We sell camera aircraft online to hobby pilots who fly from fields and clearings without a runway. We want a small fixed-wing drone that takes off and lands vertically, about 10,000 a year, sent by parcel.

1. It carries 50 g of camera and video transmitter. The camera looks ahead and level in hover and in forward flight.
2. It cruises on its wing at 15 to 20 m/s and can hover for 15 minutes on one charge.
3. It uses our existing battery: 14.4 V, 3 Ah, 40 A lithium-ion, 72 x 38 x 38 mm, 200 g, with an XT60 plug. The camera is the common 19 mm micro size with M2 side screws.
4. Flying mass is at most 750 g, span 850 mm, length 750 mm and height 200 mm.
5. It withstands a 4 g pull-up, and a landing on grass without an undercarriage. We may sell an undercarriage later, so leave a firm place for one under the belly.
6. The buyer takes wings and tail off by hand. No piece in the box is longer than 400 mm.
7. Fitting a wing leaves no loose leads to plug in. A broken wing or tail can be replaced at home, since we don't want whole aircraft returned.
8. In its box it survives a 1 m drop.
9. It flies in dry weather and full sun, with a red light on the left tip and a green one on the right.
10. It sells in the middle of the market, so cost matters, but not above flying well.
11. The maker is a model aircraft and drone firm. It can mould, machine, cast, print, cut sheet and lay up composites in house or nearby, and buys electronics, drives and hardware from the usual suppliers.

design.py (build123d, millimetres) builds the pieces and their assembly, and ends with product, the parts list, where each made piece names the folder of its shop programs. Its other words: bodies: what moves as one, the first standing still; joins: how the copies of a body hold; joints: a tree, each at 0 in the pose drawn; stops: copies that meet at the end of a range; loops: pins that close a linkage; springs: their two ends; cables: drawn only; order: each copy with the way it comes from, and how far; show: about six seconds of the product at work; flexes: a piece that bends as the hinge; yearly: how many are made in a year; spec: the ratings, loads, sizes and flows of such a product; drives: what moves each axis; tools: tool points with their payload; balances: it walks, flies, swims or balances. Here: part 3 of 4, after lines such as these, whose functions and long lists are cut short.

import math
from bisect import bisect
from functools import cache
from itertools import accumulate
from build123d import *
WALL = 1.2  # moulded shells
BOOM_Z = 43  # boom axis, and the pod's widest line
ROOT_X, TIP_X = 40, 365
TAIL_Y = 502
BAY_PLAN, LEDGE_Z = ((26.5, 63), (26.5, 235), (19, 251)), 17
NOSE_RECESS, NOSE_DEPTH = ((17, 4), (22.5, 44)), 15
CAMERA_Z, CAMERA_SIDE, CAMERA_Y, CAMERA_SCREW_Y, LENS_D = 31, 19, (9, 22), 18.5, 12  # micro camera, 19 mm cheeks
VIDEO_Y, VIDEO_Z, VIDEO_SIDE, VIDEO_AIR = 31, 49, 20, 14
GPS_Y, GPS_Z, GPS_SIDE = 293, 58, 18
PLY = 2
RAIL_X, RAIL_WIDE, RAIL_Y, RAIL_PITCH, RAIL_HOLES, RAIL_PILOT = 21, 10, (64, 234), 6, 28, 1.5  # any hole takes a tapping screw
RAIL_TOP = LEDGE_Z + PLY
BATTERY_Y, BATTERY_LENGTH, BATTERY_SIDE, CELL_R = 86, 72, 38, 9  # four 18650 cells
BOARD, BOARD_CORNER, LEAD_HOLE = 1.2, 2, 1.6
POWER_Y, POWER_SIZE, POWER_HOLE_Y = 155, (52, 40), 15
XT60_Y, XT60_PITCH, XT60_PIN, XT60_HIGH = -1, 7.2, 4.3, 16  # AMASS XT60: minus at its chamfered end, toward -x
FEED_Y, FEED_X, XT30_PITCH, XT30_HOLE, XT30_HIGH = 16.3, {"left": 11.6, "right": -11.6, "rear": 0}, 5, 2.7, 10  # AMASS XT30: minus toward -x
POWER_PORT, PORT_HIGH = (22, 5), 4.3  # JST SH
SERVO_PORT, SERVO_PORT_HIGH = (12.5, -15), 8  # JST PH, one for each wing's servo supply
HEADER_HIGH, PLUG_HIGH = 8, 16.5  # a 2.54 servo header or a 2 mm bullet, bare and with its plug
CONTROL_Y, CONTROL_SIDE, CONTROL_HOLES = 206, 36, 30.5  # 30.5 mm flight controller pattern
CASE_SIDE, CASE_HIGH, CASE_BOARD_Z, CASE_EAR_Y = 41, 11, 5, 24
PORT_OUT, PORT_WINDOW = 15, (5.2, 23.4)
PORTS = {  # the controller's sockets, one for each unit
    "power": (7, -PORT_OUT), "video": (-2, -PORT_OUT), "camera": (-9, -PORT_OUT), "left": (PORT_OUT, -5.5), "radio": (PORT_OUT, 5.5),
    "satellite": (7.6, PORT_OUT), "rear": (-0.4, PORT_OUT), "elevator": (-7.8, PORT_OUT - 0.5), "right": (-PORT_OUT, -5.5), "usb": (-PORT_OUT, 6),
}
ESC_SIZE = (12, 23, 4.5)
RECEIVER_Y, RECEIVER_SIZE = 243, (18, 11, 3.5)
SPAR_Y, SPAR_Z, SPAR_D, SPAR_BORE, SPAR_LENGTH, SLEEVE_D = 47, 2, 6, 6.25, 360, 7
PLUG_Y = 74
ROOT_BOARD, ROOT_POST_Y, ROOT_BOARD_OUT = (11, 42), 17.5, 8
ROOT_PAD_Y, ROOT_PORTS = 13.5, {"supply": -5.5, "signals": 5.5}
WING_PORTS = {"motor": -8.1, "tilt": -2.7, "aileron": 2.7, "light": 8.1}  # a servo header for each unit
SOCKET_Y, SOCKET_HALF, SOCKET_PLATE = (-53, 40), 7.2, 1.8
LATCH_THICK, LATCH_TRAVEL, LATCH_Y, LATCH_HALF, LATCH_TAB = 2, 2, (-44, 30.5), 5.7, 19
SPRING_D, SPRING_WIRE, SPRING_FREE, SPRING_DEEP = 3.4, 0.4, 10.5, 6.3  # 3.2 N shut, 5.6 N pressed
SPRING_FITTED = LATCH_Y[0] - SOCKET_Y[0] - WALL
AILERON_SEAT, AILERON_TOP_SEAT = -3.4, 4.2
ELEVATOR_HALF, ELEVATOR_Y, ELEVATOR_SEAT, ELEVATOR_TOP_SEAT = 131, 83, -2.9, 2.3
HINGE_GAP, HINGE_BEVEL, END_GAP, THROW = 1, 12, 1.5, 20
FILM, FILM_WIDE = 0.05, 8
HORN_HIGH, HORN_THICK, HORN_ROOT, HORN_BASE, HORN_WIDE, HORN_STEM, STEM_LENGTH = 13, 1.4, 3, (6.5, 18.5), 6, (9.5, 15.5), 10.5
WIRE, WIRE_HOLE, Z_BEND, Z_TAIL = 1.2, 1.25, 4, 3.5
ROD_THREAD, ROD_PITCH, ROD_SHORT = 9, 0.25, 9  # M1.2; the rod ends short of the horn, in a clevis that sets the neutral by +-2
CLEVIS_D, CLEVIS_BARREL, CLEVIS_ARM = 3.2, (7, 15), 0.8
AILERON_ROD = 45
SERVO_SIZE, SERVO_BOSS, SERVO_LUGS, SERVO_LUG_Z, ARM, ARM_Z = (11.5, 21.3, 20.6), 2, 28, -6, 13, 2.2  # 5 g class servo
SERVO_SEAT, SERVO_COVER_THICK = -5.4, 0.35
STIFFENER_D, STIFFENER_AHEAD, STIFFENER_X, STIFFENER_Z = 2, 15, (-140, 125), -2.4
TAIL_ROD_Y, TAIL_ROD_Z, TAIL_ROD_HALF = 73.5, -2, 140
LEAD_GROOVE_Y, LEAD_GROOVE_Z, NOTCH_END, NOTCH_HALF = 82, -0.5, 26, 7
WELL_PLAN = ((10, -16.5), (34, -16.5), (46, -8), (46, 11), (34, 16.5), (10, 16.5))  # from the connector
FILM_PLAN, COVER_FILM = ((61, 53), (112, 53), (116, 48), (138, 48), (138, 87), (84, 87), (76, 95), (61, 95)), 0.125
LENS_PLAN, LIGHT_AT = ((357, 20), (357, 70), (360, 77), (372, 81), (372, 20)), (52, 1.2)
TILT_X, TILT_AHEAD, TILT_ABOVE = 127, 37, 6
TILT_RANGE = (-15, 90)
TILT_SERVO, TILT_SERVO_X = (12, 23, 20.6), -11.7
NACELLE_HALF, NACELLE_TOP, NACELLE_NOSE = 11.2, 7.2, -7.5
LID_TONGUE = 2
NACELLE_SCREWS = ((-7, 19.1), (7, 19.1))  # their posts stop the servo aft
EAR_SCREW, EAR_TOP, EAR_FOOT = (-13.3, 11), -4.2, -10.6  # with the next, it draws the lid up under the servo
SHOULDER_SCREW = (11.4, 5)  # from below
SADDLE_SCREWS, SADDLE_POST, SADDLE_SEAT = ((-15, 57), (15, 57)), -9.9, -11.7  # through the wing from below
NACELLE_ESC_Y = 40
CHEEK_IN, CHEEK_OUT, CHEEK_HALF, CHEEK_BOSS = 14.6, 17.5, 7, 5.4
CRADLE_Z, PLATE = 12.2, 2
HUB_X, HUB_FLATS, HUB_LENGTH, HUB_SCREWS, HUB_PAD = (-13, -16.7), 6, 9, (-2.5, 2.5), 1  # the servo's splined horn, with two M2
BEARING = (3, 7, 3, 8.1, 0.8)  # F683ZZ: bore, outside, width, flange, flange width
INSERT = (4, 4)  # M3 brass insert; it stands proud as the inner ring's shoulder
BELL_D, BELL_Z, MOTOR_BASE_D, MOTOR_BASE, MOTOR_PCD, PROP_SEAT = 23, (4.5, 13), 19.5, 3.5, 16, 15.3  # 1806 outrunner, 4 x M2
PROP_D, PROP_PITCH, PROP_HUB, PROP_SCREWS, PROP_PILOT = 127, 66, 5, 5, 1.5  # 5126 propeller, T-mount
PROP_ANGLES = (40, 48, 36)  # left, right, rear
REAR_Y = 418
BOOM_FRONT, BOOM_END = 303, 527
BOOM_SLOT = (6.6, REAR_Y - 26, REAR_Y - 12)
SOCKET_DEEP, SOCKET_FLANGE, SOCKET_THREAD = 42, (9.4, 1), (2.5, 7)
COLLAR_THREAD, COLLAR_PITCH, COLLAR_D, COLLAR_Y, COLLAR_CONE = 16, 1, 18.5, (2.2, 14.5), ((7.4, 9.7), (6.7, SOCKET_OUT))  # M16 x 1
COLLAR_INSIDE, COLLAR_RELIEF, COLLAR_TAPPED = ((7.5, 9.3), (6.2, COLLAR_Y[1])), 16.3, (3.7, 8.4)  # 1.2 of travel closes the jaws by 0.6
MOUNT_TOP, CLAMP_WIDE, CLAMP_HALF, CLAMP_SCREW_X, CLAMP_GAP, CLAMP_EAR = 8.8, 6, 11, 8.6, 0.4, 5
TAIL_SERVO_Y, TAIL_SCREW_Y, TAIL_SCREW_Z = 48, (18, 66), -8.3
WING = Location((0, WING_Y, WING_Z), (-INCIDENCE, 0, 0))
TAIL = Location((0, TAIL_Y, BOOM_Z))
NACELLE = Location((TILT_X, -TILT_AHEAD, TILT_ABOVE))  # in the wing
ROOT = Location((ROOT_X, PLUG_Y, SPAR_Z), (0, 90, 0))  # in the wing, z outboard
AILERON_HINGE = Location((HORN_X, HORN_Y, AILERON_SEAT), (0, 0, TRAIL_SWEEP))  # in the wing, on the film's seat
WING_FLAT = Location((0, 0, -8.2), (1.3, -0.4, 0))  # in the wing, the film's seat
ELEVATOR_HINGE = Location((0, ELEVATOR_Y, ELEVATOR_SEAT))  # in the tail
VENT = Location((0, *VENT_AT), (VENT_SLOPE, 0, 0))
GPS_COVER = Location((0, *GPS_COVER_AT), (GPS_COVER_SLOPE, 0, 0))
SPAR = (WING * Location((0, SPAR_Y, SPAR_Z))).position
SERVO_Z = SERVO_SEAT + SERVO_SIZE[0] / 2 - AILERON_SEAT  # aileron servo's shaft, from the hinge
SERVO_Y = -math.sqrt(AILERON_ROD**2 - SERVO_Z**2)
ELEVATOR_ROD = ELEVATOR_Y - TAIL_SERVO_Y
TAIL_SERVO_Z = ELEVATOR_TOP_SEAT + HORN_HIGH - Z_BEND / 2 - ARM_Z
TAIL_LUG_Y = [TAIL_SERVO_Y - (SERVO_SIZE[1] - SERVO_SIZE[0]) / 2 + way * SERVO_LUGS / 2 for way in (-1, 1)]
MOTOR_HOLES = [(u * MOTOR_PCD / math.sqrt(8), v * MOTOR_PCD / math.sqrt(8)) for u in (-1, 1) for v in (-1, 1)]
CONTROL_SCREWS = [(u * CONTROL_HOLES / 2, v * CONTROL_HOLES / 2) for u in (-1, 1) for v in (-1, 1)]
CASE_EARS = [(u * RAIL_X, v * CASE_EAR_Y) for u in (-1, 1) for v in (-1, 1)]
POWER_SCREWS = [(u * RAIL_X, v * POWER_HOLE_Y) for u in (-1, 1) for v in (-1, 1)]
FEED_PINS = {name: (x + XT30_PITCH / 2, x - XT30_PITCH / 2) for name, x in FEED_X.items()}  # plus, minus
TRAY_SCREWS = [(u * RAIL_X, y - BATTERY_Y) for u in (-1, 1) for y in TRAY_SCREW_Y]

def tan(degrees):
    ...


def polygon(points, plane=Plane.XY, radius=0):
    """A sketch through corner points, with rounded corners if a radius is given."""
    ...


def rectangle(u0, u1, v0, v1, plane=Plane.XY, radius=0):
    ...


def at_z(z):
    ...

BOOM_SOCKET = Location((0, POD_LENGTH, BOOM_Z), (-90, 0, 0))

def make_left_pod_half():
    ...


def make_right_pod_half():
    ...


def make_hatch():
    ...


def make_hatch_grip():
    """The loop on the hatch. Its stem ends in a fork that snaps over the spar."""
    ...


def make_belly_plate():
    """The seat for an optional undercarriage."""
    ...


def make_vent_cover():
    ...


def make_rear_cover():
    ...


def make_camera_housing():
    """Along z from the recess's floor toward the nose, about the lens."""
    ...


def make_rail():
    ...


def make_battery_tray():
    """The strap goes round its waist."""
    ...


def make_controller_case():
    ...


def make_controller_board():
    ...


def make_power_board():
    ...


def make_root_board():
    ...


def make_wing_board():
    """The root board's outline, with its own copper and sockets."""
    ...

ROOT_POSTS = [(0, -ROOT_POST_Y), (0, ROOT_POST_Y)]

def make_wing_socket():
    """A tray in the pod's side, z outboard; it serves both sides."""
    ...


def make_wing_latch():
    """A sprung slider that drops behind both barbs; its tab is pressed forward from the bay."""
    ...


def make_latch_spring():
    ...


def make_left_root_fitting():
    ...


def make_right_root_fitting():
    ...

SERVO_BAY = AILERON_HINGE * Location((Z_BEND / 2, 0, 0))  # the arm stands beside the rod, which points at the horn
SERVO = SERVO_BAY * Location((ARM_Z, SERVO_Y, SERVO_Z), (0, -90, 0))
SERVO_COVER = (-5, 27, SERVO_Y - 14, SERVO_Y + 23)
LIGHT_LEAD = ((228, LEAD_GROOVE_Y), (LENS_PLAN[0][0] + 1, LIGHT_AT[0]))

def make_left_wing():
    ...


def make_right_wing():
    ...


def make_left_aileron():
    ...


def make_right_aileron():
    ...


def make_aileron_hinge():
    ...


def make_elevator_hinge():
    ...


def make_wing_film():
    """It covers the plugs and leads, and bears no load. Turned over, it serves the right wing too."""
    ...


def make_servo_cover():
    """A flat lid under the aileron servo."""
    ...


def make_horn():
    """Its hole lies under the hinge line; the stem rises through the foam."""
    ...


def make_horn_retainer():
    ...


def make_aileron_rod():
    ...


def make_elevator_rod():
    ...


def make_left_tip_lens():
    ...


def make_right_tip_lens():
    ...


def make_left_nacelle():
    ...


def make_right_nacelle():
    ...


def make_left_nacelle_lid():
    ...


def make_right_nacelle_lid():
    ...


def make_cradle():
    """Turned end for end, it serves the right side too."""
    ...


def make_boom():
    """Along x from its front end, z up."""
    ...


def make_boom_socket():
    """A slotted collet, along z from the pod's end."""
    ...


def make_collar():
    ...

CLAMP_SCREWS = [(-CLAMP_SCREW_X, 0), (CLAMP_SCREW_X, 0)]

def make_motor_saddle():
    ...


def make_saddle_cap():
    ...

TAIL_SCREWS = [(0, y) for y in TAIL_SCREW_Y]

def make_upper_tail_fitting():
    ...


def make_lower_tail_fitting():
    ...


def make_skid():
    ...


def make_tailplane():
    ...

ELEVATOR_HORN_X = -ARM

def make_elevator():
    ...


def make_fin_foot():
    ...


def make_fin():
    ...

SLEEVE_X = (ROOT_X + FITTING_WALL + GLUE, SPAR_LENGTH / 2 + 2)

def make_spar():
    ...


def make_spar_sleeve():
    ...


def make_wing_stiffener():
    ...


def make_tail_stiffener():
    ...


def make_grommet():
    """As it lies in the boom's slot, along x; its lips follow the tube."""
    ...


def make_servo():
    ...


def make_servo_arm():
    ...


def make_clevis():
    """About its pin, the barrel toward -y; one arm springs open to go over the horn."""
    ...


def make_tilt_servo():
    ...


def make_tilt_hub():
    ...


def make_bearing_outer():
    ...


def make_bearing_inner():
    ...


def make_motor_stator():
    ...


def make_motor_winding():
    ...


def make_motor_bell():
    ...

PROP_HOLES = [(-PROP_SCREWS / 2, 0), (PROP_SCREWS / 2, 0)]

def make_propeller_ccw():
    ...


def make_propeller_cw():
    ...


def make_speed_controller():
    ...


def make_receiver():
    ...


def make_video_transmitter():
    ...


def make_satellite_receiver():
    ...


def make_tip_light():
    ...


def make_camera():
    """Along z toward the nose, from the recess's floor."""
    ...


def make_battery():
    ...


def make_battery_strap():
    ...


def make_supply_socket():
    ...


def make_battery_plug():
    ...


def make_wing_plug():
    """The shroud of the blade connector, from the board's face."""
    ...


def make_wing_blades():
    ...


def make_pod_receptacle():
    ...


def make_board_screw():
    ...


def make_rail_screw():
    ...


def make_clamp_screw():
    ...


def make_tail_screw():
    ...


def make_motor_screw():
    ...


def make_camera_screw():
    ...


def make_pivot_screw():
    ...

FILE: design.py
def make_pivot_insert():
    with BuildPart() as insert:
        revolve(rectangle(BEARING[0] / 2, INSERT[0] / 2, -INSERT[1], 0, Plane.XZ))
    return insert.part


def make_propeller_screw():
    with BuildPart() as piece:
        revolve(polygon([(0, -8), (0.76, -8), (1, -7.76), (1, 0), (1.9, 0), (1.9, 1.8), (1.75, 2), (0, 2)], Plane.XZ))
        with BuildSketch(at_z(2)):
            RegularPolygon(0.75, 6, major_radius=False)
        extrude(amount=-1.1, mode=Mode.SUBTRACT)
    return piece.part


# ---------------------------------------------------------------- places


def flipped(place):
    """The same place on the right side, for a piece that is symmetric about its own yz plane."""
    (x, y, z), (a, b, c) = place.position, place.orientation
    return Location((-x, y, z), (a, -b, -c))


def pair(place):
    return [place, flipped(place)]


def both_wings(places):
    return [*places, *map(flipped, places)]


def turned_over(place):
    """A film under a seat on the left, and the same film turned over on the right."""
    return [place * Location((0, 0, -COVER_FILM)), flipped(place) * Location((0, 0, 0), (0, 180, 0))]


def spots(frame, centres, z, up=True):
    """Screws on a level of a frame, heads up or down."""
    return [frame * Location((x, y, z), (0 if up else 180, 0, 0)) for x, y in centres]


OUTBOARD, INBOARD = (0, 90, 0), (0, -90, 0)
HEAD = WING * NACELLE
PIVOT = Location(HEAD.position)
HINGE = WING * AILERON_HINGE
FLAP = TAIL * ELEVATOR_HINGE
NOSE = Location((0, NOSE_DEPTH, CAMERA_Z), (90, 0, 0))
TRAY = Location((0, BATTERY_Y, RAIL_TOP))
POWER = Location((0, POWER_Y, RAIL_TOP))
CASE = Location((0, CONTROL_Y, RAIL_TOP))
REAR = Location((0, REAR_Y, BOOM_Z))
POD_BOARD = WING * ROOT * Location((0, 0, -ROOT_BOARD_OUT - BOARD))
WING_BOARD = WING * ROOT * Location((0, 0, ROOT_BOARD_OUT + BOARD), (0, 180, 0))
TAIL_SERVO = TAIL * Location((0, TAIL_SERVO_Y, TAIL_SERVO_Z), (0, 0, 180))
MOTORS = [*pair(PIVOT * Location((0, 0, CRADLE_Z + PLATE))), REAR * Location((0, 0, MOUNT_TOP))]
ROTORS = [motor * Location((0, 0, 0), (0, 0, angle)) for motor, angle in zip(MOTORS, PROP_ANGLES)]
PROPS = [rotor * Location((0, 0, PROP_SEAT)) for rotor in ROTORS]
AILERON_ROD_AT = HINGE * Location((0, SERVO_Y, SERVO_Z - ARM), (-math.degrees(math.asin(SERVO_Z / AILERON_ROD)), 0, 0))
ELEVATOR_HORN = FLAP * Location((ELEVATOR_HORN_X, 0, ELEVATOR_TOP_SEAT - ELEVATOR_SEAT), (0, 180, 0))
ELEVATOR_ROD_AT = TAIL * Location((-ARM, TAIL_SERVO_Y, ELEVATOR_TOP_SEAT + HORN_HIGH), OUTBOARD)
CLEVISES = [*pair(AILERON_ROD_AT * Location((0, AILERON_ROD, 0))), TAIL * Location((-ARM, ELEVATOR_Y, ELEVATOR_TOP_SEAT + HORN_HIGH))]
SPRING_AT = WING * ROOT * Location((0, SOCKET_Y[0] + WALL, -SPRING_DEEP), (-90, 0, 0))
XT60_AT = POWER * Location((0, XT60_Y, BOARD))

if __name__ == "__main__":
    rail, socket, latch, spring, root_board = make_rail(), make_wing_socket(), make_wing_latch(), make_latch_spring(), make_root_board()
    cradle, horn, retainer, aileron_rod, aileron_hinge, servo_cover = make_cradle(), make_horn(), make_horn_retainer(), make_aileron_rod(), make_aileron_hinge(), make_servo_cover()
    servo, servo_arm, tilt_servo, tilt_hub, bearing_outer, bearing_inner = make_servo(), make_servo_arm(), make_tilt_servo(), make_tilt_hub(), make_bearing_outer(), make_bearing_inner()
    stator, winding, bell, esc, propeller_ccw, light = make_motor_stator(), make_motor_winding(), make_motor_bell(), make_speed_controller(), make_propeller_ccw(), make_tip_light()
    sleeve, stiffener, plug, blades, receptacle = make_spar_sleeve(), make_wing_stiffener(), make_wing_plug(), make_wing_blades(), make_pod_receptacle()
    board_screw, rail_screw, clamp_screw, tail_screw = make_board_screw(), make_rail_screw(), make_clamp_screw(), make_tail_screw()
    motor_screw, camera_screw, pivot_screw, pivot_insert, propeller_screw = make_motor_screw(), make_camera_screw(), make_pivot_screw(), make_pivot_insert(), make_propeller_screw()
    wing_board, wing_film, clevis = make_wing_board(), make_wing_film(), make_clevis()
    lights = pair(WING * Location((LENS_PLAN[0][0], *LIGHT_AT), OUTBOARD))
    bearings = pair(PIVOT * Location((CHEEK_OUT - BEARING[2], 0, 0), OUTBOARD))
    assembly = Compound(children=[
        Location() * make_left_pod_half(),  # Left pod half-1
        Location() * make_right_pod_half(),  # Right pod half-1
        Location() * make_hatch(),  # Hatch-1
        Location() * make_hatch_grip(),  # Hatch grip-1
        Location() * make_belly_plate(),  # Belly plate-1
        VENT * make_vent_cover(),  # Vent cover-1
        GPS_COVER * make_rear_cover(),  # Rear cover-1
        NOSE * make_camera_housing(),  # Camera housing-1
        NOSE * make_camera(),  # Camera-1
        *[place * camera_screw for place in pair(Location((CAMERA_SIDE / 2 + 1.6, CAMERA_SCREW_Y, CAMERA_Z), OUTBOARD))],  # Camera screw
        Location((0, VIDEO_Y, VIDEO_Z)) * make_video_transmitter(),  # Video transmitter-1
        Location((0, GPS_Y, GPS_Z)) * make_satellite_receiver(),  # Satellite receiver-1
        Location((0, RECEIVER_Y, LEDGE_Z)) * make_receiver(),  # Radio receiver-1
        *[place * rail for place in pair(Location((RAIL_X, sum(RAIL_Y) / 2, LEDGE_Z)))],  # Rail
        TRAY * make_battery_tray(),  # Battery tray-1
        TRAY * Location((0, 0, PLY)) * make_battery(),  # Battery-1
        TRAY * Location((0, 0, PLY)) * make_battery_strap(),  # Battery strap-1
        POWER * make_power_board(),  # Power board-1
        XT60_AT * make_supply_socket(),  # Supply socket-1
        XT60_AT * Location((0, 0, XT60_HIGH)) * make_battery_plug(),  # Battery plug-1
        CASE * make_controller_case(),  # Controller case-1
        CASE * Location((0, 0, CASE_BOARD_Z)) * make_controller_board(),  # Controller board-1
        *[place * board_screw for place in spots(CASE, CONTROL_SCREWS, CASE_BOARD_Z, up=False)],  # Controller screw
        *[place * rail_screw for place in spots(TRAY, TRAY_SCREWS, PLY) + spots(POWER, POWER_SCREWS, BOARD) + spots(CASE, CASE_EARS, 1.5)],  # Rail screw
        *[place * socket for place in pair(WING * ROOT)],  # Wing socket
        *[place * latch for place in pair(WING * ROOT)],  # Wing latch
        *[place * spring for place in pair(SPRING_AT)],  # Latch spring
        *[place * root_board for place in pair(POD_BOARD)],  # Root board
        *[place * wing_board for place in pair(WING_BOARD)],  # Wing board
        *[place * board_screw for board in pair(POD_BOARD) + pair(WING_BOARD) for place in spots(board, ROOT_POSTS, 0, up=False)],  # Root board screw
        *[place * receptacle for place in pair(POD_BOARD * Location((0, 0, BOARD)))],  # Pod receptacle
        *[place * plug for place in pair(WING_BOARD * Location((0, 0, BOARD)))],  # Wing plug
        *[place * blades for place in pair(WING_BOARD * Location((0, 0, BOARD + 2)))],  # Wing plug blades
        Location(SPAR, OUTBOARD) * make_spar(),  # Spar-1
        WING * make_left_wing(),  # Left wing-1
        WING * make_right_wing(),  # Right wing-1
        WING * make_left_root_fitting(),  # Left root fitting-1
        WING * make_right_root_fitting(),  # Right root fitting-1
        *[place * sleeve for place in pair(WING * Location((sum(SLEEVE_X) / 2, SPAR_Y, SPAR_Z), OUTBOARD))],  # Spar sleeve
        *[place * stiffener for place in pair(HINGE * Location((sum(STIFFENER_X) / 2, -STIFFENER_AHEAD, STIFFENER_Z - AILERON_SEAT), OUTBOARD))],  # Wing stiffener
        *[place * wing_film for place in turned_over(WING * WING_FLAT)],  # Wing film
        WING * make_left_tip_lens(),  # Left tip lens-1
        WING * make_right_tip_lens(),  # Right tip lens-1
        lights[0] * light,  # Red light-1
        lights[1] * light,  # Green light-1
        WING * make_left_aileron(),  # Left aileron-1
        WING * make_right_aileron(),  # Right aileron-1
        *[place * aileron_hinge for place in pair(HINGE * Location((0, 0, -FILM)))],  # Aileron hinge
        *[place * servo for place in (*pair(WING * SERVO), TAIL_SERVO)],  # Servo
        *[place * servo_arm for place in (*pair(WING * SERVO * Location((0, 0, 0), (0, 0, 90))), TAIL_SERVO * Location((0, 0, 0), (0, 0, -90)))],  # Servo arm
        *[place * servo_cover for place in pair(WING * SERVO_BAY * Location(((SERVO_COVER[1] + ARM_Z + 1) / 2, SERVO_Y, SERVO_SEAT - AILERON_SEAT - SERVO_COVER_THICK)))],  # Servo cover
        *[place * horn for place in (*pair(HINGE), ELEVATOR_HORN)],  # Horn
        *[place * retainer for place in (*pair(HINGE * Location((0, 0, AILERON_TOP_SEAT - AILERON_SEAT))), ELEVATOR_HORN * Location((0, 0, 2 * ELEVATOR_TOP_SEAT)))],  # Horn retainer
        *[place * aileron_rod for place in (AILERON_ROD_AT, flipped(AILERON_ROD_AT) * Location((0, 0, 0), (0, 180, 0)))],  # Aileron rod
        *[place * clevis for place in CLEVISES],  # Clevis
        HEAD * make_left_nacelle(),  # Left nacelle-1
        flipped(HEAD) * make_right_nacelle(),  # Right nacelle-1
        HEAD * make_left_nacelle_lid(),  # Left nacelle lid-1
        flipped(HEAD) * make_right_nacelle_lid(),  # Right nacelle lid-1
        *[place * board_screw for place in both_wings(spots(HEAD, NACELLE_SCREWS, NACELLE_TOP) + spots(HEAD, [EAR_SCREW], EAR_TOP))],  # Nacelle screw
        *[place * board_screw for place in both_wings(spots(HEAD, SADDLE_SCREWS, SADDLE_SEAT, up=False) + spots(HEAD, [SHOULDER_SCREW], -TILT_ABOVE - LID_TONGUE, up=False))],  # Lid screw
        *[place * tilt_servo for place in pair(HEAD * Location((TILT_SERVO_X, 0, 0), INBOARD))],  # Tilt servo
        *[place * tilt_hub for place in pair(PIVOT * Location((TILT_SERVO_X, 0, 0), INBOARD))],  # Tilt servo hub
        *[place * cradle for place in (PIVOT, flipped(PIVOT) * Location((0, 0, 0), (0, 0, 180)))],  # Cradle
        *[place * motor_screw for cheek in pair(PIVOT * Location((-CHEEK_OUT, 0, 0), INBOARD)) for place in spots(cheek, [(x, 0) for x in HUB_SCREWS], HUB_PAD)],  # Hub screw
        *[place * pivot_insert for place in bearings],  # Pivot insert
        *[place * bearing_outer for place in bearings],  # Bearing outer ring
        *[place * bearing_inner for place in bearings],  # Bearing inner ring
        *[place * pivot_screw for place in pair(PIVOT * Location((CHEEK_OUT, 0, 0), OUTBOARD))],  # Pivot screw
        *[place * esc for place in (*pair(HEAD * Location((0, NACELLE_ESC_Y, NACELLE_TOP - WALL), (0, 180, 0))), CASE * Location((0, 0, CASE_HIGH)))],  # Speed controller
        *[place * stator for place in MOTORS],  # Motor stator
        *[place * winding for place in MOTORS],  # Motor winding
        *[place * bell for place in ROTORS],  # Motor bell
        *[place * motor_screw for motor in MOTORS for place in spots(motor, MOTOR_HOLES, -PLATE, up=False)],  # Motor screw
        PROPS[0] * make_propeller_cw(),  # Propeller CW-1
        *[place * propeller_ccw for place in PROPS[1:]],  # Propeller CCW
        *[place * propeller_screw for prop in PROPS for place in spots(prop, PROP_HOLES, PROP_HUB)],  # Propeller screw
        BOOM_SOCKET * make_boom_socket(),  # Boom socket-1
        BOOM_SOCKET * make_collar(),  # Collar-1
        Location((0, BOOM_FRONT, BOOM_Z), (0, 0, 90)) * make_boom(),  # Boom-1

        Location((0, sum(BOOM_SLOT[1:]) / 2, BOOM_Z), (0, 0, 90)) * make_grommet(),  # Grommet-1
        REAR * make_motor_saddle(),  # Motor saddle-1
        REAR * make_saddle_cap(),  # Saddle cap-1
        *[place * clamp_screw for place in spots(REAR, CLAMP_SCREWS, -CLAMP_EAR, up=False)],  # Clamp screw
        TAIL * make_lower_tail_fitting(),  # Lower tail fitting-1
        TAIL * make_upper_tail_fitting(),  # Upper tail fitting-1
        TAIL * make_skid(),  # Skid-1
        TAIL * make_tailplane(),  # Tailplane-1
        TAIL * Location((0, TAIL_ROD_Y, TAIL_ROD_Z), OUTBOARD) * make_tail_stiffener(),  # Tail stiffener-1
        TAIL * make_elevator(),  # Elevator-1
        FLAP * Location((0, 0, -FILM)) * make_elevator_hinge(),  # Elevator hinge-1
        ELEVATOR_ROD_AT * make_elevator_rod(),  # Elevator rod-1
        *[place * board_screw for place in spots(TAIL, [(0, y) for y in TAIL_LUG_Y], TAIL_SERVO_Z + SERVO_LUG_Z + 1.2)],  # Servo screw
        TAIL * make_fin_foot(),  # Fin foot-1
        TAIL * make_fin(),  # Fin-1
        *[place * tail_screw for place in spots(TAIL, TAIL_SCREWS, TAIL_SCREW_Z, up=False)],  # Tail screw
    ])


# ---------------------------------------------------------------- product


def point(frame, *local):
    return list((frame * Location(local or (0, 0, 0))).position)


def heading(frame, *local):
    return list((frame * Location(local)).position - frame.position)


def copies(name, first, last):
    return [f"{name}-{k}" for k in range(first, last + 1)]


def made(folder, material, finish, **more):
    return {"folder": folder, "material": material, "finish": finish, **more}


def bought(name, material, finish, grams, **more):
    return {"bought": name, "material": material, "finish": finish, "grams": grams, **more}


def tapped(d, pitch, start, end, male=False):
    return {"male": male, "d": d, "pitch": pitch, "from": list(start), "to": list(end)}


def rod_thread(length):
    return tapped(WIRE, ROD_PITCH, (0, length - ROD_SHORT - ROD_THREAD, 0), (0, length - ROD_SHORT, 0), male=True)


def put(names, way=None, travel=30, **more):
    return {"put": [names] if isinstance(names, str) else names, **({"from": way, "travel": travel} if way else {}), **more}


def group(name, *steps):
    return {"group": name, "steps": list(steps)}


def lead(d, colour, frame, corners, side=1):
    """A lead that is fixed in the airframe, laid through corners with bends of a little over three diameters."""
    points = [Vector(point(frame, *corner)) for corner in corners]
    points = [Vector(side * p.X, p.Y, p.Z) for p in points]
    ways = [(b - a).normalized() for a, b in zip(points, points[1:])]
    through = [(points[0], ways[0])]
    for corner, before, after in zip(points[1:], ways, ways[1:]):
        back = max(3.2 * d * tan(before.get_angle(after) / 2), 1)
        through += [(corner - before * back, before), (corner + after * back, after)]
    through.append((points[-1], ways[-1]))
    return {"d": d, "finish": f"{colour} plastic", "through": [["frame", list(p), list(w)] for p, w in through]}


def ribbon(colours, frame, corners, across, side=1):
    """Signal wires side by side."""
    shifts = [Vector(across) * SIGNAL * (k - (len(colours) - 1) / 2) for k in range(len(colours))]
    return [lead(SIGNAL, colour, frame, [tuple(Vector(corner) + shift) for corner in corners], side) for colour, shift in zip(colours, shifts)]


SIDES = (("left", 1, 1), ("right", 2, -1))  # name, copy number, sign of x
POD = ["Left pod half-1", "Right pod half-1"]
UP, DOWN, FORE, AFT = [0, 0, 1], [0, 0, -1], [0, -1, 0], [0, 1, 0]
UNDER_DECK = [[0, BAY_PLAN[0][1] + 0.5 - BATTERY_Y + BATTERY_LENGTH / 2, 0], [0, 0, 80]]  # down into the bay, then forward
WING_UP, WING_DOWN = heading(WING, 0, 0, 1), heading(WING, 0, 0, -1)
FOAM, BLACK, SMOKED, WHITE = "#38393c plastic", "#1b1b1d plastic", "#40363a plastic", "white plastic"
MOTOR_NAME = "brushless outrunner motor 1806, 2000 rpm/V, 16.8 V 12 A"
SERVO_NAME = "digital servo 5 g class, metal gears, 5 V 0.13 N m"
TILT_NAME = "digital servo 23 x 12, metal gears, 5 V 0.25 N m, with splined aluminium horn"
BEARING_NAME = "flanged ball bearing F683ZZ 3 x 7 x 3"
PLUG_NAME = "blade connector plug, 8 ways at 2.54, 7 A a blade"
SIGNAL, SUPPLY, PHASE, FEED, MAIN = 0.8, 1.1, 1.3, 1.8, 3  # wires of 28, 24, 20, 18 and 14 AWG
PAIR, SERVO_LEAD, VIDEO_LEAD, SERIAL_LEAD = ("black", "red"), ("black", "red", "white"), ("black", "red", "yellow"), ("black", "red", "yellow", "blue")
POWER_LEAD = ("black", "red", "black", "red", "red", "yellow", "blue")
ACROSS = [1, 0, 0]
LOOM_Z, FEED_Z = 38, 45.2  # levels at which signal leads and motor feeds cross the bay


def on(side, place):
    return place if side > 0 else flipped(place)


def port(name, high=PORT_HIGH, plugged=PORT_HIGH):
    """A lead's start in one of the controller's sockets, and its first corner."""
    (x, y), z = PORTS[name], RAIL_TOP + CASE_BOARD_Z + BOARD
    return [(x, CONTROL_Y + y, z + high), (x, CONTROL_Y + y, max(LOOM_Z, z + plugged + 3.5))]


def wing_leads(name, side):
    back, low = ROOT_X + ROOT_BOARD_OUT + BOARD, -3.1
    esc_y, esc_z = NACELLE_ESC_Y + ESC_SIZE[1] / 2 - TILT_AHEAD, TILT_ABOVE + 3.6
    well_end = ROOT_X + WELL_PLAN[2][0]

    def plug(y):
        return [(back + HEADER_HIGH, PLUG_Y + y, SPAR_Z), (back + PLUG_HIGH + 5, PLUG_Y + y, SPAR_Z)]

    def forward(y, lane, x, end):
        return [*plug(y), (well_end, PLUG_Y + lane, low), (TILT_X + x, PLUG_Y + lane, low), (TILT_X + x, NOTCH_END + 2, low), *end]

    def to_esc(x):
        return [(TILT_X + x, esc_y + 5, esc_z), (TILT_X + x, esc_y, esc_z)]

    def outward(unit, y):
        return [*plug(WING_PORTS[unit]), (well_end, LEAD_GROOVE_Y + y, -2.4), (LIGHT_LEAD[0][0], LEAD_GROOVE_Y + y, -2.4)]

    servo_end = TILT_SERVO[1] - TILT_SERVO[0] / 2 - TILT_AHEAD
    servo_rear = SERVO_Y + SERVO_SIZE[1] - SERVO_SIZE[0] / 2
    leads = [
        lead(FEED, "red", WING, forward(-ROOT_PAD_Y, -4.5, -3.6, to_esc(-3.6)), side),
        lead(FEED, "black", WING, forward(ROOT_PAD_Y, -2.3, -1.4, to_esc(-1.4)), side),
        *ribbon(("black", "white"), WING, forward(WING_PORTS["motor"], -0.5, 0.6, to_esc(0.6)), UP, side),
        *ribbon(SERVO_LEAD, WING, forward(WING_PORTS["tilt"], 1.3, 3.4, [(TILT_X + 3.4, 14, 3), (TILT_X + 3.4, servo_end, 3)]), UP, side),
        *ribbon(SERVO_LEAD, WING, [*outward("aileron", -SIGNAL / 2), point(SERVO_BAY, 19, servo_rear, 1)], UP, side),
        *ribbon(PAIR, WING, [*outward("light", SIGNAL / 2), (LENS_PLAN[0][0], *LIGHT_AT)], UP, side),
    ]
    for x in (-1.4, 0, 1.4):  # the motor's phases hang in a loop round the nacelle's head
        head, pivot, base = on(side, HEAD), on(side, PIVOT), CRADLE_Z + PLATE + MOTOR_BASE / 2
        fixed = [((NACELLE_ESC_Y - ESC_SIZE[1] / 2, 3.6), (-1, 0)), ((23, -2), (-0.3, -1)), ((13, -11), (-1, -0.3))]
        moving = [((-16.5, 8), (0.05, 1)), ((-MOTOR_BASE_D / 2, base), (1, 0))]
        through = [[body, point(frame, x, *at), heading(frame, 0, *way)] for body, frame, stations in (("frame", head, fixed), (f"{name} cradle", pivot, moving)) for at, way in stations]
        leads.append({"d": PHASE, "finish": "black plastic", "through": through})
    return leads


def feed_plug(x):
    """A motor feed's start in its XT30, and its first corner."""
    return [(x, POWER_Y + FEED_Y, RAIL_TOP + BOARD + XT30_HIGH), (x, POWER_Y + FEED_Y, FEED_Z)]


def socket_leads(name, side):
    here, leads = Location(), []
    for colour, x, y in zip(("red", "black"), FEED_PINS[name], (-ROOT_PAD_Y, ROOT_PAD_Y)):
        end = point(POD_BOARD, 0, y, 0)
        leads.append(lead(FEED, colour, here, [*feed_plug(abs(x)), (abs(x) + 1, *end[1:]), end], side))
    (x, y), top = SERVO_PORT, RAIL_TOP + BOARD + SERVO_PORT_HIGH
    for colour, shift in zip(PAIR, (-1, 1)):
        end = point(POD_BOARD, 0, ROOT_PORTS["supply"] + shift, -SERVO_PORT_HIGH)
        leads.append(lead(SUPPLY, colour, here, [(x, POWER_Y + y + shift, top), (x, POWER_Y + y + shift, 41 - shift), (end[0] - 5, POWER_Y, 41 - shift), (end[0] - 5, end[1], 41 - shift), (end[0] - 5, *end[1:]), end], side))
    end = point(POD_BOARD, 0, ROOT_PORTS["signals"], -PORT_HIGH)
    return leads + ribbon(("black", "white", "yellow", "blue"), here, [*port("left"), (PORT_OUT + 2, *end[1:]), end], AFT, side)


def pod_leads():
    here, board, gap_y = Location(), RAIL_TOP + BOARD, POWER_Y + POWER_SIZE[1] / 2 + 4.5
    esc_top, esc_end = RAIL_TOP + CASE_HIGH + ESC_SIZE[2] - 1, ESC_SIZE[1] / 2 - 1.5
    plug, motor_z = point(XT60_AT, 0, 0, XT60_HIGH + 8), BOOM_Z + MOUNT_TOP + MOTOR_BASE / 2
    bay_end = BAY_PLAN[2][1] - 6

    def to_nose(unit):
        x = PORTS[unit][0]
        return [*port(unit), (x, gap_y, LOOM_Z), (x, gap_y, 13), (x, 80, 13), (x, 62, 15)]

    leads = []
    for colour, way, x in zip(("red", "black"), (1, -1), FEED_PINS["rear"]):
        u = way * XT60_PITCH / 2
        leads.append(lead(MAIN, colour, here, [(u, *plug[1:]), (u, plug[1], plug[2] + 10.5), (u, BATTERY_Y + BATTERY_LENGTH / 2, plug[2] + 10.5)]))
        leads.append(lead(FEED, colour, here, [*feed_plug(x), (x, CONTROL_Y - esc_end, FEED_Z), (x, CONTROL_Y - esc_end, esc_top)]))
    for colour, x in (("orange", -1.4), ("red", 0), ("black", 1.4)):
        leads.append(lead(PHASE, colour, here, [(x, CONTROL_Y + esc_end, esc_top), (x, CONTROL_Y + esc_end, BOOM_Z), (x, BOOM_SLOT[1] + 2, BOOM_Z), (x, BOOM_SLOT[2] - 2, motor_z), (x, REAR_Y - MOTOR_BASE_D / 2, motor_z)]))
    power_port = (POWER_PORT[0], POWER_Y + POWER_PORT[1])
    gps_y, servo_front = GPS_Y - GPS_SIDE / 2, TAIL_Y + TAIL_SERVO_Y + SERVO_SIZE[0] / 2 - SERVO_SIZE[1]
    return leads + [
        *ribbon(POWER_LEAD, here, [*port("power"), (power_port[0], gap_y, LOOM_Z), (*power_port, LOOM_Z), (*power_port, board + PORT_HIGH)], [-1, 0, 0]),
        *ribbon(("black", "white"), here, [*port("rear"), (-4.6, CONTROL_Y + esc_end + 3, LOOM_Z), (-4.6, CONTROL_Y + 6, LOOM_Z), (-4.6, CONTROL_Y + 6, esc_top)], ACROSS),
        *ribbon(SERIAL_LEAD, here, [*port("radio"), (PORT_OUT, CONTROL_Y + CASE_SIDE / 2, LOOM_Z), (6.5, RECEIVER_Y, LOOM_Z), (6.5, RECEIVER_Y, LEDGE_Z + 2)], ACROSS),
        *ribbon(SERVO_LEAD, here, [*port("elevator", HEADER_HIGH, PLUG_HIGH), (-3.2, bay_end, BOOM_Z - 1.5), (-3.2, servo_front, BOOM_Z - 1.5)], ACROSS),
        *ribbon((*SERIAL_LEAD, "green", "white"), here, [*port("satellite"), (5, bay_end, BOOM_Z + 3), (0, gps_y - 4.6, BOOM_Z + 3), (0, gps_y - 4.6, GPS_Z + 1.5), (0, gps_y, GPS_Z + 1.5)], ACROSS),
        *ribbon(VIDEO_LEAD, here, [*to_nose("camera"), (-5, 38, 18), (-5, 30, CAMERA_Z), (-5, CAMERA_Y[1], CAMERA_Z)], ACROSS),
        *ribbon(VIDEO_LEAD, here, [*to_nose("video"), (0, VIDEO_Y, 19), (0, VIDEO_Y, VIDEO_Z)], ACROSS),
    ]


def motor_steps(k, mount, up):
    return [put(mount), put([f"Motor stator-{k}", f"Motor winding-{k}", f"Motor bell-{k}"], up), put(copies("Motor screw", 4 * k - 3, 4 * k), [-v for v in up], 8)]


def linkage_steps(k, rod, aft):
    """The Z-bend is hooked in while the rod's other end is free; the clevis later snaps over the horn."""
    return [put([f"Servo-{k}", f"Servo arm-{k}"]), put(rod, in_place="threaded"), put(f"Clevis-{k}", aft, 12)]


def socket_steps(name, k, side):
    inward = [-side, 0, 0]
    return [
        group(f"{name} socket board", put(f"Root board-{k}"), put(f"Pod receptacle-{k}", [side, 0, 0])),
        group(f"{name} socket", put(f"Wing socket-{k}"), put(f"Wing latch-{k}", inward), put(f"Latch spring-{k}", inward), put(f"@{name} socket board", inward), put(copies("Root board screw", 2 * k - 1, 2 * k), inward, 10)),
        put(f"@{name} socket", [side, 0, 0]),
    ]


def wing_steps(name, k, side):
    title, outward, inward = name.title(), [side, 0, 0], [-side, 0, 0]
    return [
        group(f"{name} plug board", put(f"Wing board-{k}"), put([f"Wing plug-{k}", f"Wing plug blades-{k}"], inward)),
        group(f"{name} root", put(f"{title} root fitting-1"), put(f"@{name} plug board", outward), put(copies("Root board screw", 2 * k + 3, 2 * k + 4), outward, 20)),
        group(f"{name} aileron", put(f"{title} aileron-1"), put(f"Horn-{k}", WING_DOWN), put(f"Horn retainer-{k}", WING_UP)),
        group(f"{name} nacelle", put(f"{title} nacelle-1"), put(f"Pivot insert-{k}", outward, 10), put([f"Tilt servo-{k}", f"Tilt servo hub-{k}"], WING_DOWN), put(f"Speed controller-{k}", WING_DOWN)),
        group(f"{name} cradle", *motor_steps(k, f"Cradle-{k}", UP)),
        group(f"{name} linkage", *linkage_steps(k, f"Aileron rod-{k}", heading(on(side, AILERON_ROD_AT), 0, 1, 0))),
        group(
            f"{name} wing",
            put(f"{title} wing-1"),
            put([f"Spar sleeve-{k}", f"Wing stiffener-{k}"], WING_DOWN),
            put(f"@{name} root", inward, 40),
            put("Red light-1" if side > 0 else "Green light-1", outward),
            put(f"{title} tip lens-1", outward),
            put(f"@{name} aileron", WING_UP, 40),
            put(f"Aileron hinge-{k}", path=[[5 * v for v in WING_DOWN], heading(on(side, HINGE), 0, -12, -1), [30 * v for v in WING_DOWN]]),
            put(f"@{name} linkage", WING_DOWN),
            put(f"Servo cover-{k}", WING_DOWN),
            put(f"@{name} nacelle", WING_UP, 40),
            put(f"@{name} cradle", UP),
            put([f"Bearing outer ring-{k}", f"Bearing inner ring-{k}"], outward, 10),
            put(f"Pivot screw-{k}", outward, 12),
            put(copies("Hub screw", 2 * k - 1, 2 * k), inward, 10),
            put(f"{title} nacelle lid-1", WING_DOWN),  # once the phases are plugged through its slot
            put(copies("Nacelle screw", 3 * k - 2, 3 * k), WING_UP, 10),
            put(copies("Lid screw", 3 * k - 2, 3 * k), WING_DOWN, 10),
            put(f"Wing film-{k}", WING_DOWN),  # once all leads lie in their open grooves and are plugged onto the wing board
        ),
    ]


def wing_joints(name, k, side):
    hinge, way = on(side, HINGE), heading(on(side, HINGE), 1, 0, 0)
    return [
        {"name": f"{name} tilt", "type": "hinge", "on": "frame", "moves": f"{name} cradle", "at": point(on(side, PIVOT)), "axis": [1, 0, 0], "range": list(TILT_RANGE)},
        {"name": f"{name} rotor", "type": "hinge", "on": f"{name} cradle", "moves": f"{name} rotor", "at": point(MOTORS[k - 1], 0, 0, BELL_Z[0]), "axis": UP},
        {"name": f"{name} aileron", "type": "hinge", "on": "frame", "moves": f"{name} aileron", "at": point(hinge), "axis": way, "range": [-THROW, THROW], "flexes": f"Aileron hinge-{k}"},
        {"name": f"{name} servo", "type": "hinge", "on": "frame", "moves": f"{name} servo arm", "at": point(hinge, 0, SERVO_Y, SERVO_Z), "axis": way},
        {"name": f"{name} rod", "type": "hinge", "on": f"{name} servo arm", "moves": f"{name} rod", "at": point(hinge, 0, SERVO_Y, SERVO_Z - ARM), "axis": way},
        {"name": f"{name} latch", "type": "slide", "on": "frame", "moves": f"{name} latch", "at": point(on(side, WING * ROOT), 0, 0, -SOCKET_PLATE), "axis": heading(WING, 0, -1, 0), "range": [0, LATCH_TRAVEL]},
    ]


def wing_joins(name, k):
    title = name.title()
    wing = f"{title} wing-1"
    glued = [f"Spar sleeve-{k}", f"Wing stiffener-{k}", f"Servo-{k}", f"Servo cover-{k}", f"Wing film-{k}", f"{title} root fitting-1", f"{title} tip lens-1", f"{title} nacelle-1", f"Aileron hinge-{k}", ("Red light-1", "Green light-1")[k - 1]]
    return [
        *([piece, wing, "glue"] for piece in glued),  # foam cement on primed faces; the servo, its cover and the wing film are taped and peel off
        [f"Aileron hinge-{k}", f"{title} aileron-1", "glue"],
        [f"Horn-{k}", f"{title} aileron-1", "glue"],
        [f"Horn retainer-{k}", f"{title} aileron-1", "glue"],
        *([piece, f"{title} nacelle-1", "glue"] for piece in (f"Speed controller-{k}", f"Tilt servo-{k}")),  # double-sided tape until the lid is screwed on, which traps the servo
        [f"Pivot insert-{k}", f"{title} nacelle-1", "press"],  # heat-set
        [f"Bearing outer ring-{k}", f"Cradle-{k}", "press"],
        *([f"{piece}-{k}", f"{title} pod half-1", "glue"] for piece in ("Wing socket", "Rail")),
        [f"Pod receptacle-{k}", f"Root board-{k}", "solder"],
        [f"Wing plug-{k}", f"Wing board-{k}", "solder"],
    ]


def rotor_body(k):
    return [f"Motor bell-{k}", "Propeller CW-1" if k == 1 else f"Propeller CCW-{k - 1}", *copies("Propeller screw", 2 * k - 1, 2 * k)]


def spin(turns):
    return {"left rotor": -360 * turns, "right rotor": 360 * turns}


product = {
    "name": "T-1 Ranger VTOL camera airplane",
    "yearly": 10000,
    "balances": True,
    "pieces": {
        "Left pod half": made("left_pod_half", "foam", FOAM),  # all foam is black EPP, moulded at 45 g/L
        "Right pod half": made("right_pod_half", "foam", FOAM),
        "Hatch": made("hatch", "foam", FOAM),
        "Left wing": made("left_wing", "foam", FOAM),
        "Right wing": made("right_wing", "foam", FOAM),
        "Left aileron": made("left_aileron", "foam", FOAM),
        "Right aileron": made("right_aileron", "foam", FOAM),
        "Tailplane": made("tailplane", "foam", FOAM),
        "Elevator": made("elevator", "foam", FOAM),
        "Fin": made("fin", "foam", FOAM),
        "Hatch grip": made("hatch_grip", "PA6", BLACK),
        "Belly plate": made("belly_plate", "ASA", BLACK),
        "Vent cover": made("vent_cover", "PC", SMOKED),
        "Rear cover": made("rear_cover", "PC", BLACK),
        "Camera housing": made("camera_housing", "ASA", BLACK),
        "Rail": made("rail", "plywood", "plywood"),
        "Battery tray": made("battery_tray", "plywood", "plywood"),
        "Controller case": made("controller_case", "ABS", BLACK),
        "Controller board": made("controller_board", "FR4", "black plastic"),
        "Power board": made("power_board", "FR4", "black plastic"),
        "Root board": made("root_board", "FR4", "black plastic"),
        "Wing board": made("wing_board", "FR4", "black plastic"),
        "Wing socket": made("wing_socket", "PA6", BLACK),
        "Wing latch": made("wing_latch", "acetal (POM)", BLACK),
        "Latch spring": made("latch_spring", "stainless spring steel 301", "stainless steel"),
        "Left root fitting": made("left_root_fitting", "PA6", BLACK),
        "Right root fitting": made("right_root_fitting", "PA6", BLACK),
        "Left tip lens": made("left_tip_lens", "PC", "clear"),
        "Right tip lens": made("right_tip_lens", "PC", "clear"),
        "Aileron hinge": made("aileron_hinge", "PET", BLACK, flexible=True),
        "Elevator hinge": made("elevator_hinge", "PET", BLACK, flexible=True),
        "Wing film": made("wing_film", "PET", FOAM),
        "Servo cover": made("servo_cover", "PET", BLACK),
        "Horn": made("horn", "PA6", WHITE),
        "Horn retainer": made("horn_retainer", "PA6", BLACK),
        "Aileron rod": made("aileron_rod", "stainless steel 304", "stainless steel", threads=[rod_thread(AILERON_ROD)]),
        "Elevator rod": made("elevator_rod", "stainless steel 304", "stainless steel", threads=[rod_thread(ELEVATOR_ROD)]),
        "Left nacelle": made("left_nacelle", "PC", "#221e21 plastic"),
        "Right nacelle": made("right_nacelle", "PC", "#221e21 plastic"),
        "Left nacelle lid": made("left_nacelle_lid", "PA6-GF30", BLACK),
        "Right nacelle lid": made("right_nacelle_lid", "PA6-GF30", BLACK),
        "Cradle": made("cradle", "PA6-GF30", BLACK),
        "Boom socket": made("boom_socket", "PA6-GF30", BLACK, threads=[tapped(COLLAR_THREAD, COLLAR_PITCH, (0, 0, SOCKET_THREAD[1]), (0, 0, SOCKET_THREAD[0]), male=True)]),
        "Collar": made("collar", "aluminium 6061-T6", "#c8102e anodised", threads=[tapped(COLLAR_THREAD, COLLAR_PITCH, (0, 0, COLLAR_TAPPED[0]), (0, 0, COLLAR_TAPPED[1]))]),
        "Boom": made("boom", "aluminium 7075-T6", "#15171b anodised"),
        "Motor saddle": made("motor_saddle", "PA6-GF30", BLACK),
        "Saddle cap": made("saddle_cap", "PA6-GF30", BLACK),
        "Lower tail fitting": made("lower_tail_fitting", "PA6", BLACK),
        "Upper tail fitting": made("upper_tail_fitting", "PA6", BLACK),
        "Fin foot": made("fin_foot", "PA6", BLACK),
        "Skid": made("skid", "PA6", "#6b625e plastic"),
        "Spar": bought("carbon tube 6 x 4 x 360", "carbon fibre", "black plastic", 8.8),
        "Spar sleeve": bought("carbon tube 7 x 6.1 x 140", "carbon fibre", "black plastic", 2),
        "Wing stiffener": bought("carbon rod 2 x 265", "carbon fibre", "black plastic", 1.3),
        "Tail stiffener": bought("carbon rod 2 x 280", "carbon fibre", "black plastic", 1.4),
        "Grommet": bought("oval grommet for a 6.6 x 14 slot", "rubber EPDM", "black rubber", 0.1),
        "Motor stator": bought(MOTOR_NAME, "aluminium", "#15171b anodised", 6.5, threads=[tapped(2, 0.4, (x, y, 0), (x, y, MOTOR_BASE)) for x, y in MOTOR_HOLES]),
        "Motor winding": bought(MOTOR_NAME, "copper", "copper", 3.5),
        "Motor bell": bought(MOTOR_NAME, "aluminium", "#15171b anodised", 7, threads=[tapped(2, 0.4, (x, y, PROP_SEAT), (x, y, PROP_SEAT - 3.6)) for x, y in PROP_HOLES]),
        "Propeller CW": bought("propeller 5 x 2.6, T-mount, clockwise", "PC", "#d5d8de plastic", 2),
        "Propeller CCW": bought("propeller 5 x 2.6, T-mount, anticlockwise", "PC", "#d5d8de plastic", 2),
        "Speed controller": bought("brushless speed controller 25 A, 16.8 V", "FR4", "#3c4654 plastic", 5),
        "Servo": bought(SERVO_NAME, "PC", SMOKED, 7),
        "Servo arm": bought(SERVO_NAME, "acetal (POM)", WHITE, 0.8),
        "Clevis": bought("nylon snap clevis for an M1.2 pushrod, pin 1.2", "PA6", WHITE, 0.15, flexible=True, threads=[tapped(WIRE, ROD_PITCH, (0, -CLEVIS_BARREL[1], 0), (0, -CLEVIS_BARREL[0], 0))]),
        "Tilt servo": bought(TILT_NAME, "PC", "#8c1c22 plastic", 10),
        "Tilt servo hub": bought(TILT_NAME, "aluminium", "#15171b anodised", 1, threads=[tapped(2, 0.4, (x, 0, TILT_SERVO_X - HUB_X[1]), (x, 0, TILT_SERVO_X - HUB_X[0])) for x in HUB_SCREWS]),
        "Bearing outer ring": bought(BEARING_NAME, "bearing steel 100Cr6", "steel", 0.4),
        "Bearing inner ring": bought(BEARING_NAME, "bearing steel 100Cr6", "steel", 0.15),
        "Camera": bought("FPV micro camera 19 mm, 5 V 0.6 W", "ABS", "black plastic", 7, threads=[tapped(2, 0.4, (way * CAMERA_SIDE / 2, 0, NOSE_DEPTH - CAMERA_SCREW_Y), (way * (CAMERA_SIDE / 2 - 3.5), 0, NOSE_DEPTH - CAMERA_SCREW_Y)) for way in (-1, 1)]),
        "Video transmitter": bought("video transmitter module 5.8 GHz, 5 V 2 W", "FR4", "aluminium", 4),
        "Satellite receiver": bought("GNSS receiver module with compass, 5 V 0.25 W", "FR4", "#cdb99a plastic", 5),
        "Radio receiver": bought("radio control receiver module 2.4 GHz, 5 V 0.3 W", "FR4", "black plastic", 1),
        "Red light": bought("LED module red, 5 V 0.2 W", "PC", "#ff1040 plastic", 0.2),
        "Green light": bought("LED module green, 5 V 0.2 W", "PC", "#10d050 plastic", 0.2),
        "Battery": bought("lithium-ion battery pack 4S 18650, 14.4 V 3 Ah 40 A, with protection board, 40 A fuse and thermistor", "PVC", "#27508c plastic", 200),
        "Battery plug": bought("XT60 female plug, 60 A", "PA6", "yellow plastic", 3.5),
        "Supply socket": bought("XT60PB male connector, 60 A", "PA6", "yellow plastic", 3.5),
        "Battery strap": bought("hook-and-loop strap 20 mm", "fabric", "black fabric", 3),
        "Wing plug": bought(PLUG_NAME, "PA6", "black plastic", 1),
        "Wing plug blades": bought(PLUG_NAME, "phosphor bronze", "gold", 1),
        "Pod receptacle": bought("blade connector receptacle, 8 ways at 2.54, 7 A a blade", "PA6", "black plastic", 2.2),
        **{name: {"bought": "TAPPING 1.7x6", "finish": "blackened steel"} for name in ("Controller screw", "Root board screw", "Nacelle screw", "Lid screw", "Servo screw")},
        "Rail screw": {"bought": "TAPPING 2x6"},
        "Clamp screw": {"bought": "TAPPING 2x12", "finish": "blackened steel"},
        "Tail screw": {"bought": "TAPPING 2.2x25", "finish": "blackened steel"},
        # Machine screws carry a nylon locking patch
        **{name: {"bought": "ISO7045 M2x5", "finish": "blackened steel"} for name in ("Motor screw", "Hub screw")},
        "Camera screw": {"bought": "ISO7045 M2x4"},
        "Pivot insert": {"bought": "INSERT M3x4"},
        "Pivot screw": {"bought": "ISO7045 M3x8", "finish": "blackened steel"},
        "Propeller screw": {"bought": "ISO4762 M2x8", "finish": "blackened steel"},
    },
    "bodies": {
        "frame": POD,
        **{
            f"{name} {body}": members
            for name, k, _ in SIDES
            for body, members in {
                "cradle": [*(f"{piece}-{k}" for piece in ("Cradle", "Tilt servo hub", "Bearing outer ring", "Motor stator", "Motor winding")), *copies("Hub screw", 2 * k - 1, 2 * k), *copies("Motor screw", 4 * k - 3, 4 * k)],
                "rotor": rotor_body(k),
                "aileron": [f"{name.title()} aileron-1", f"Horn-{k}", f"Horn retainer-{k}"],
                "servo arm": [f"Servo arm-{k}"],
                "rod": [f"Aileron rod-{k}", f"Clevis-{k}"],
                "latch": [f"Wing latch-{k}"],
            }.items()
        },
        "rear rotor": rotor_body(3),
        "elevator": ["Elevator-1", "Horn-3", "Horn retainer-3"],
        "elevator servo arm": ["Servo arm-3"],
        "elevator rod": ["Elevator rod-1", "Clevis-3"],
    },
    "joins": [
        *(join for name, k, _ in SIDES for join in wing_joins(name, k)),
        [*POD, "glue"],
        *([f"{piece}-1", half, "glue"] for half in POD for piece in ("Belly plate", "Boom socket")),
        *([f"{piece}-1", half, "glue"] for half in POD for piece in ("Vent cover", "Rear cover", "Camera housing", "Video transmitter", "Satellite receiver", "Radio receiver")),  # double-sided tape that peels off
        ["Hatch grip-1", "Hatch-1", "glue"],
        ["Hatch grip-1", "Spar-1", "snap"],
        ["Speed controller-3", "Controller case-1", "glue"],  # double-sided tape
        ["Supply socket-1", "Power board-1", "solder"],
        ["Battery plug-1", "Supply socket-1", "press"],  # held by its sprung pins, and pulled by hand
        *(["Battery strap-1", piece, "tie"] for piece in ("Battery-1", "Battery tray-1")),  # closed by hook and loop
        ["Boom socket-1", "Boom-1", "clamp"],  # the collar's cone closes the four jaws, and keeps their bead in the boom's groove
        ["Boom socket-1", "Boom-1", "snap"],  # with the collar slack, the jaws spread over the boom until the bead clicks in
        ["Saddle cap-1", "Boom-1", "clamp"],
        ["Grommet-1", "Boom-1", "snap"],  # its inner lip is squeezed through the slot
        *([f"{piece}-1", "Tailplane-1", "glue"] for piece in ("Lower tail fitting", "Upper tail fitting", "Tail stiffener", "Elevator hinge")),
        *([piece, "Elevator-1", "glue"] for piece in ("Elevator hinge-1", "Horn-3", "Horn retainer-3")),
        ["Skid-1", "Lower tail fitting-1", "glue"],
        ["Fin-1", "Fin foot-1", "glue"],
    ],
    "joints": [
        *(joint for side in SIDES for joint in wing_joints(*side)),
        {"name": "rear rotor", "type": "hinge", "on": "frame", "moves": "rear rotor", "at": point(MOTORS[2], 0, 0, BELL_Z[0]), "axis": UP},
        {"name": "elevator", "type": "hinge", "on": "frame", "moves": "elevator", "at": point(FLAP), "axis": [1, 0, 0], "range": [-THROW, THROW], "flexes": "Elevator hinge-1"},
        {"name": "elevator servo", "type": "hinge", "on": "frame", "moves": "elevator servo arm", "at": point(TAIL_SERVO), "axis": UP},
        {"name": "elevator rod", "type": "ball", "on": "elevator servo arm", "moves": "elevator rod", "at": point(ELEVATOR_ROD_AT, Z_BEND / 2, 0, 0), "axis": UP},  # the Z-bend and the clevis lean 2 degrees in their holes
    ],
    "loops": [
        *({"between": [f"{name} rod", f"{name} aileron"], "at": point(on(side, HINGE), 0, 0, -HORN_HIGH), "axis": heading(on(side, HINGE), 1, 0, 0)} for name, _, side in SIDES),
        {"between": ["elevator rod", "elevator"], "type": "ball", "at": point(ELEVATOR_HORN, 0, 0, -HORN_HIGH), "axis": [1, 0, 0]},
    ],
    "stops": [{"joint": f"{name} latch", "at": at, "between": [f"Wing latch-{k}", f"Wing socket-{k}"]} for name, k, _ in SIDES for at in (0, LATCH_TRAVEL)],
    "springs": [{"copy": f"Latch spring-{k}", "from": ["frame", point(on(side, SPRING_AT))], "to": [f"{name} latch", point(on(side, SPRING_AT), 0, 0, SPRING_FITTED)]} for name, k, side in SIDES],
    "drives": [
        *({"joint": f"{name} tilt", "by": [f"Tilt servo-{k}", f"Tilt servo hub-{k}"], "rated": 0.12, "peak": 0.25, "speed": 600} for name, k, _ in SIDES),
        *({"joint": f"{name} rotor", "by": [f"Motor stator-{k}", f"Motor bell-{k}"], "rated": 0.035, "peak": 0.057, "speed": 150000} for k, name in enumerate(("left", "right", "rear"), 1)),
        *({"joint": f"{name} aileron", "by": [f"Servo-{k}", f"Servo arm-{k}"], "rated": 0.06, "peak": 0.13, "speed": 600} for name, k, _ in SIDES),
        {"joint": "elevator", "by": ["Servo-3", "Servo arm-3"], "rated": 0.08, "peak": 0.18, "speed": 430},
    ],
    "tools": [{"on": "Camera-1", "at": [0, 0, CAMERA_Z], "payload_kg": 0.05}],
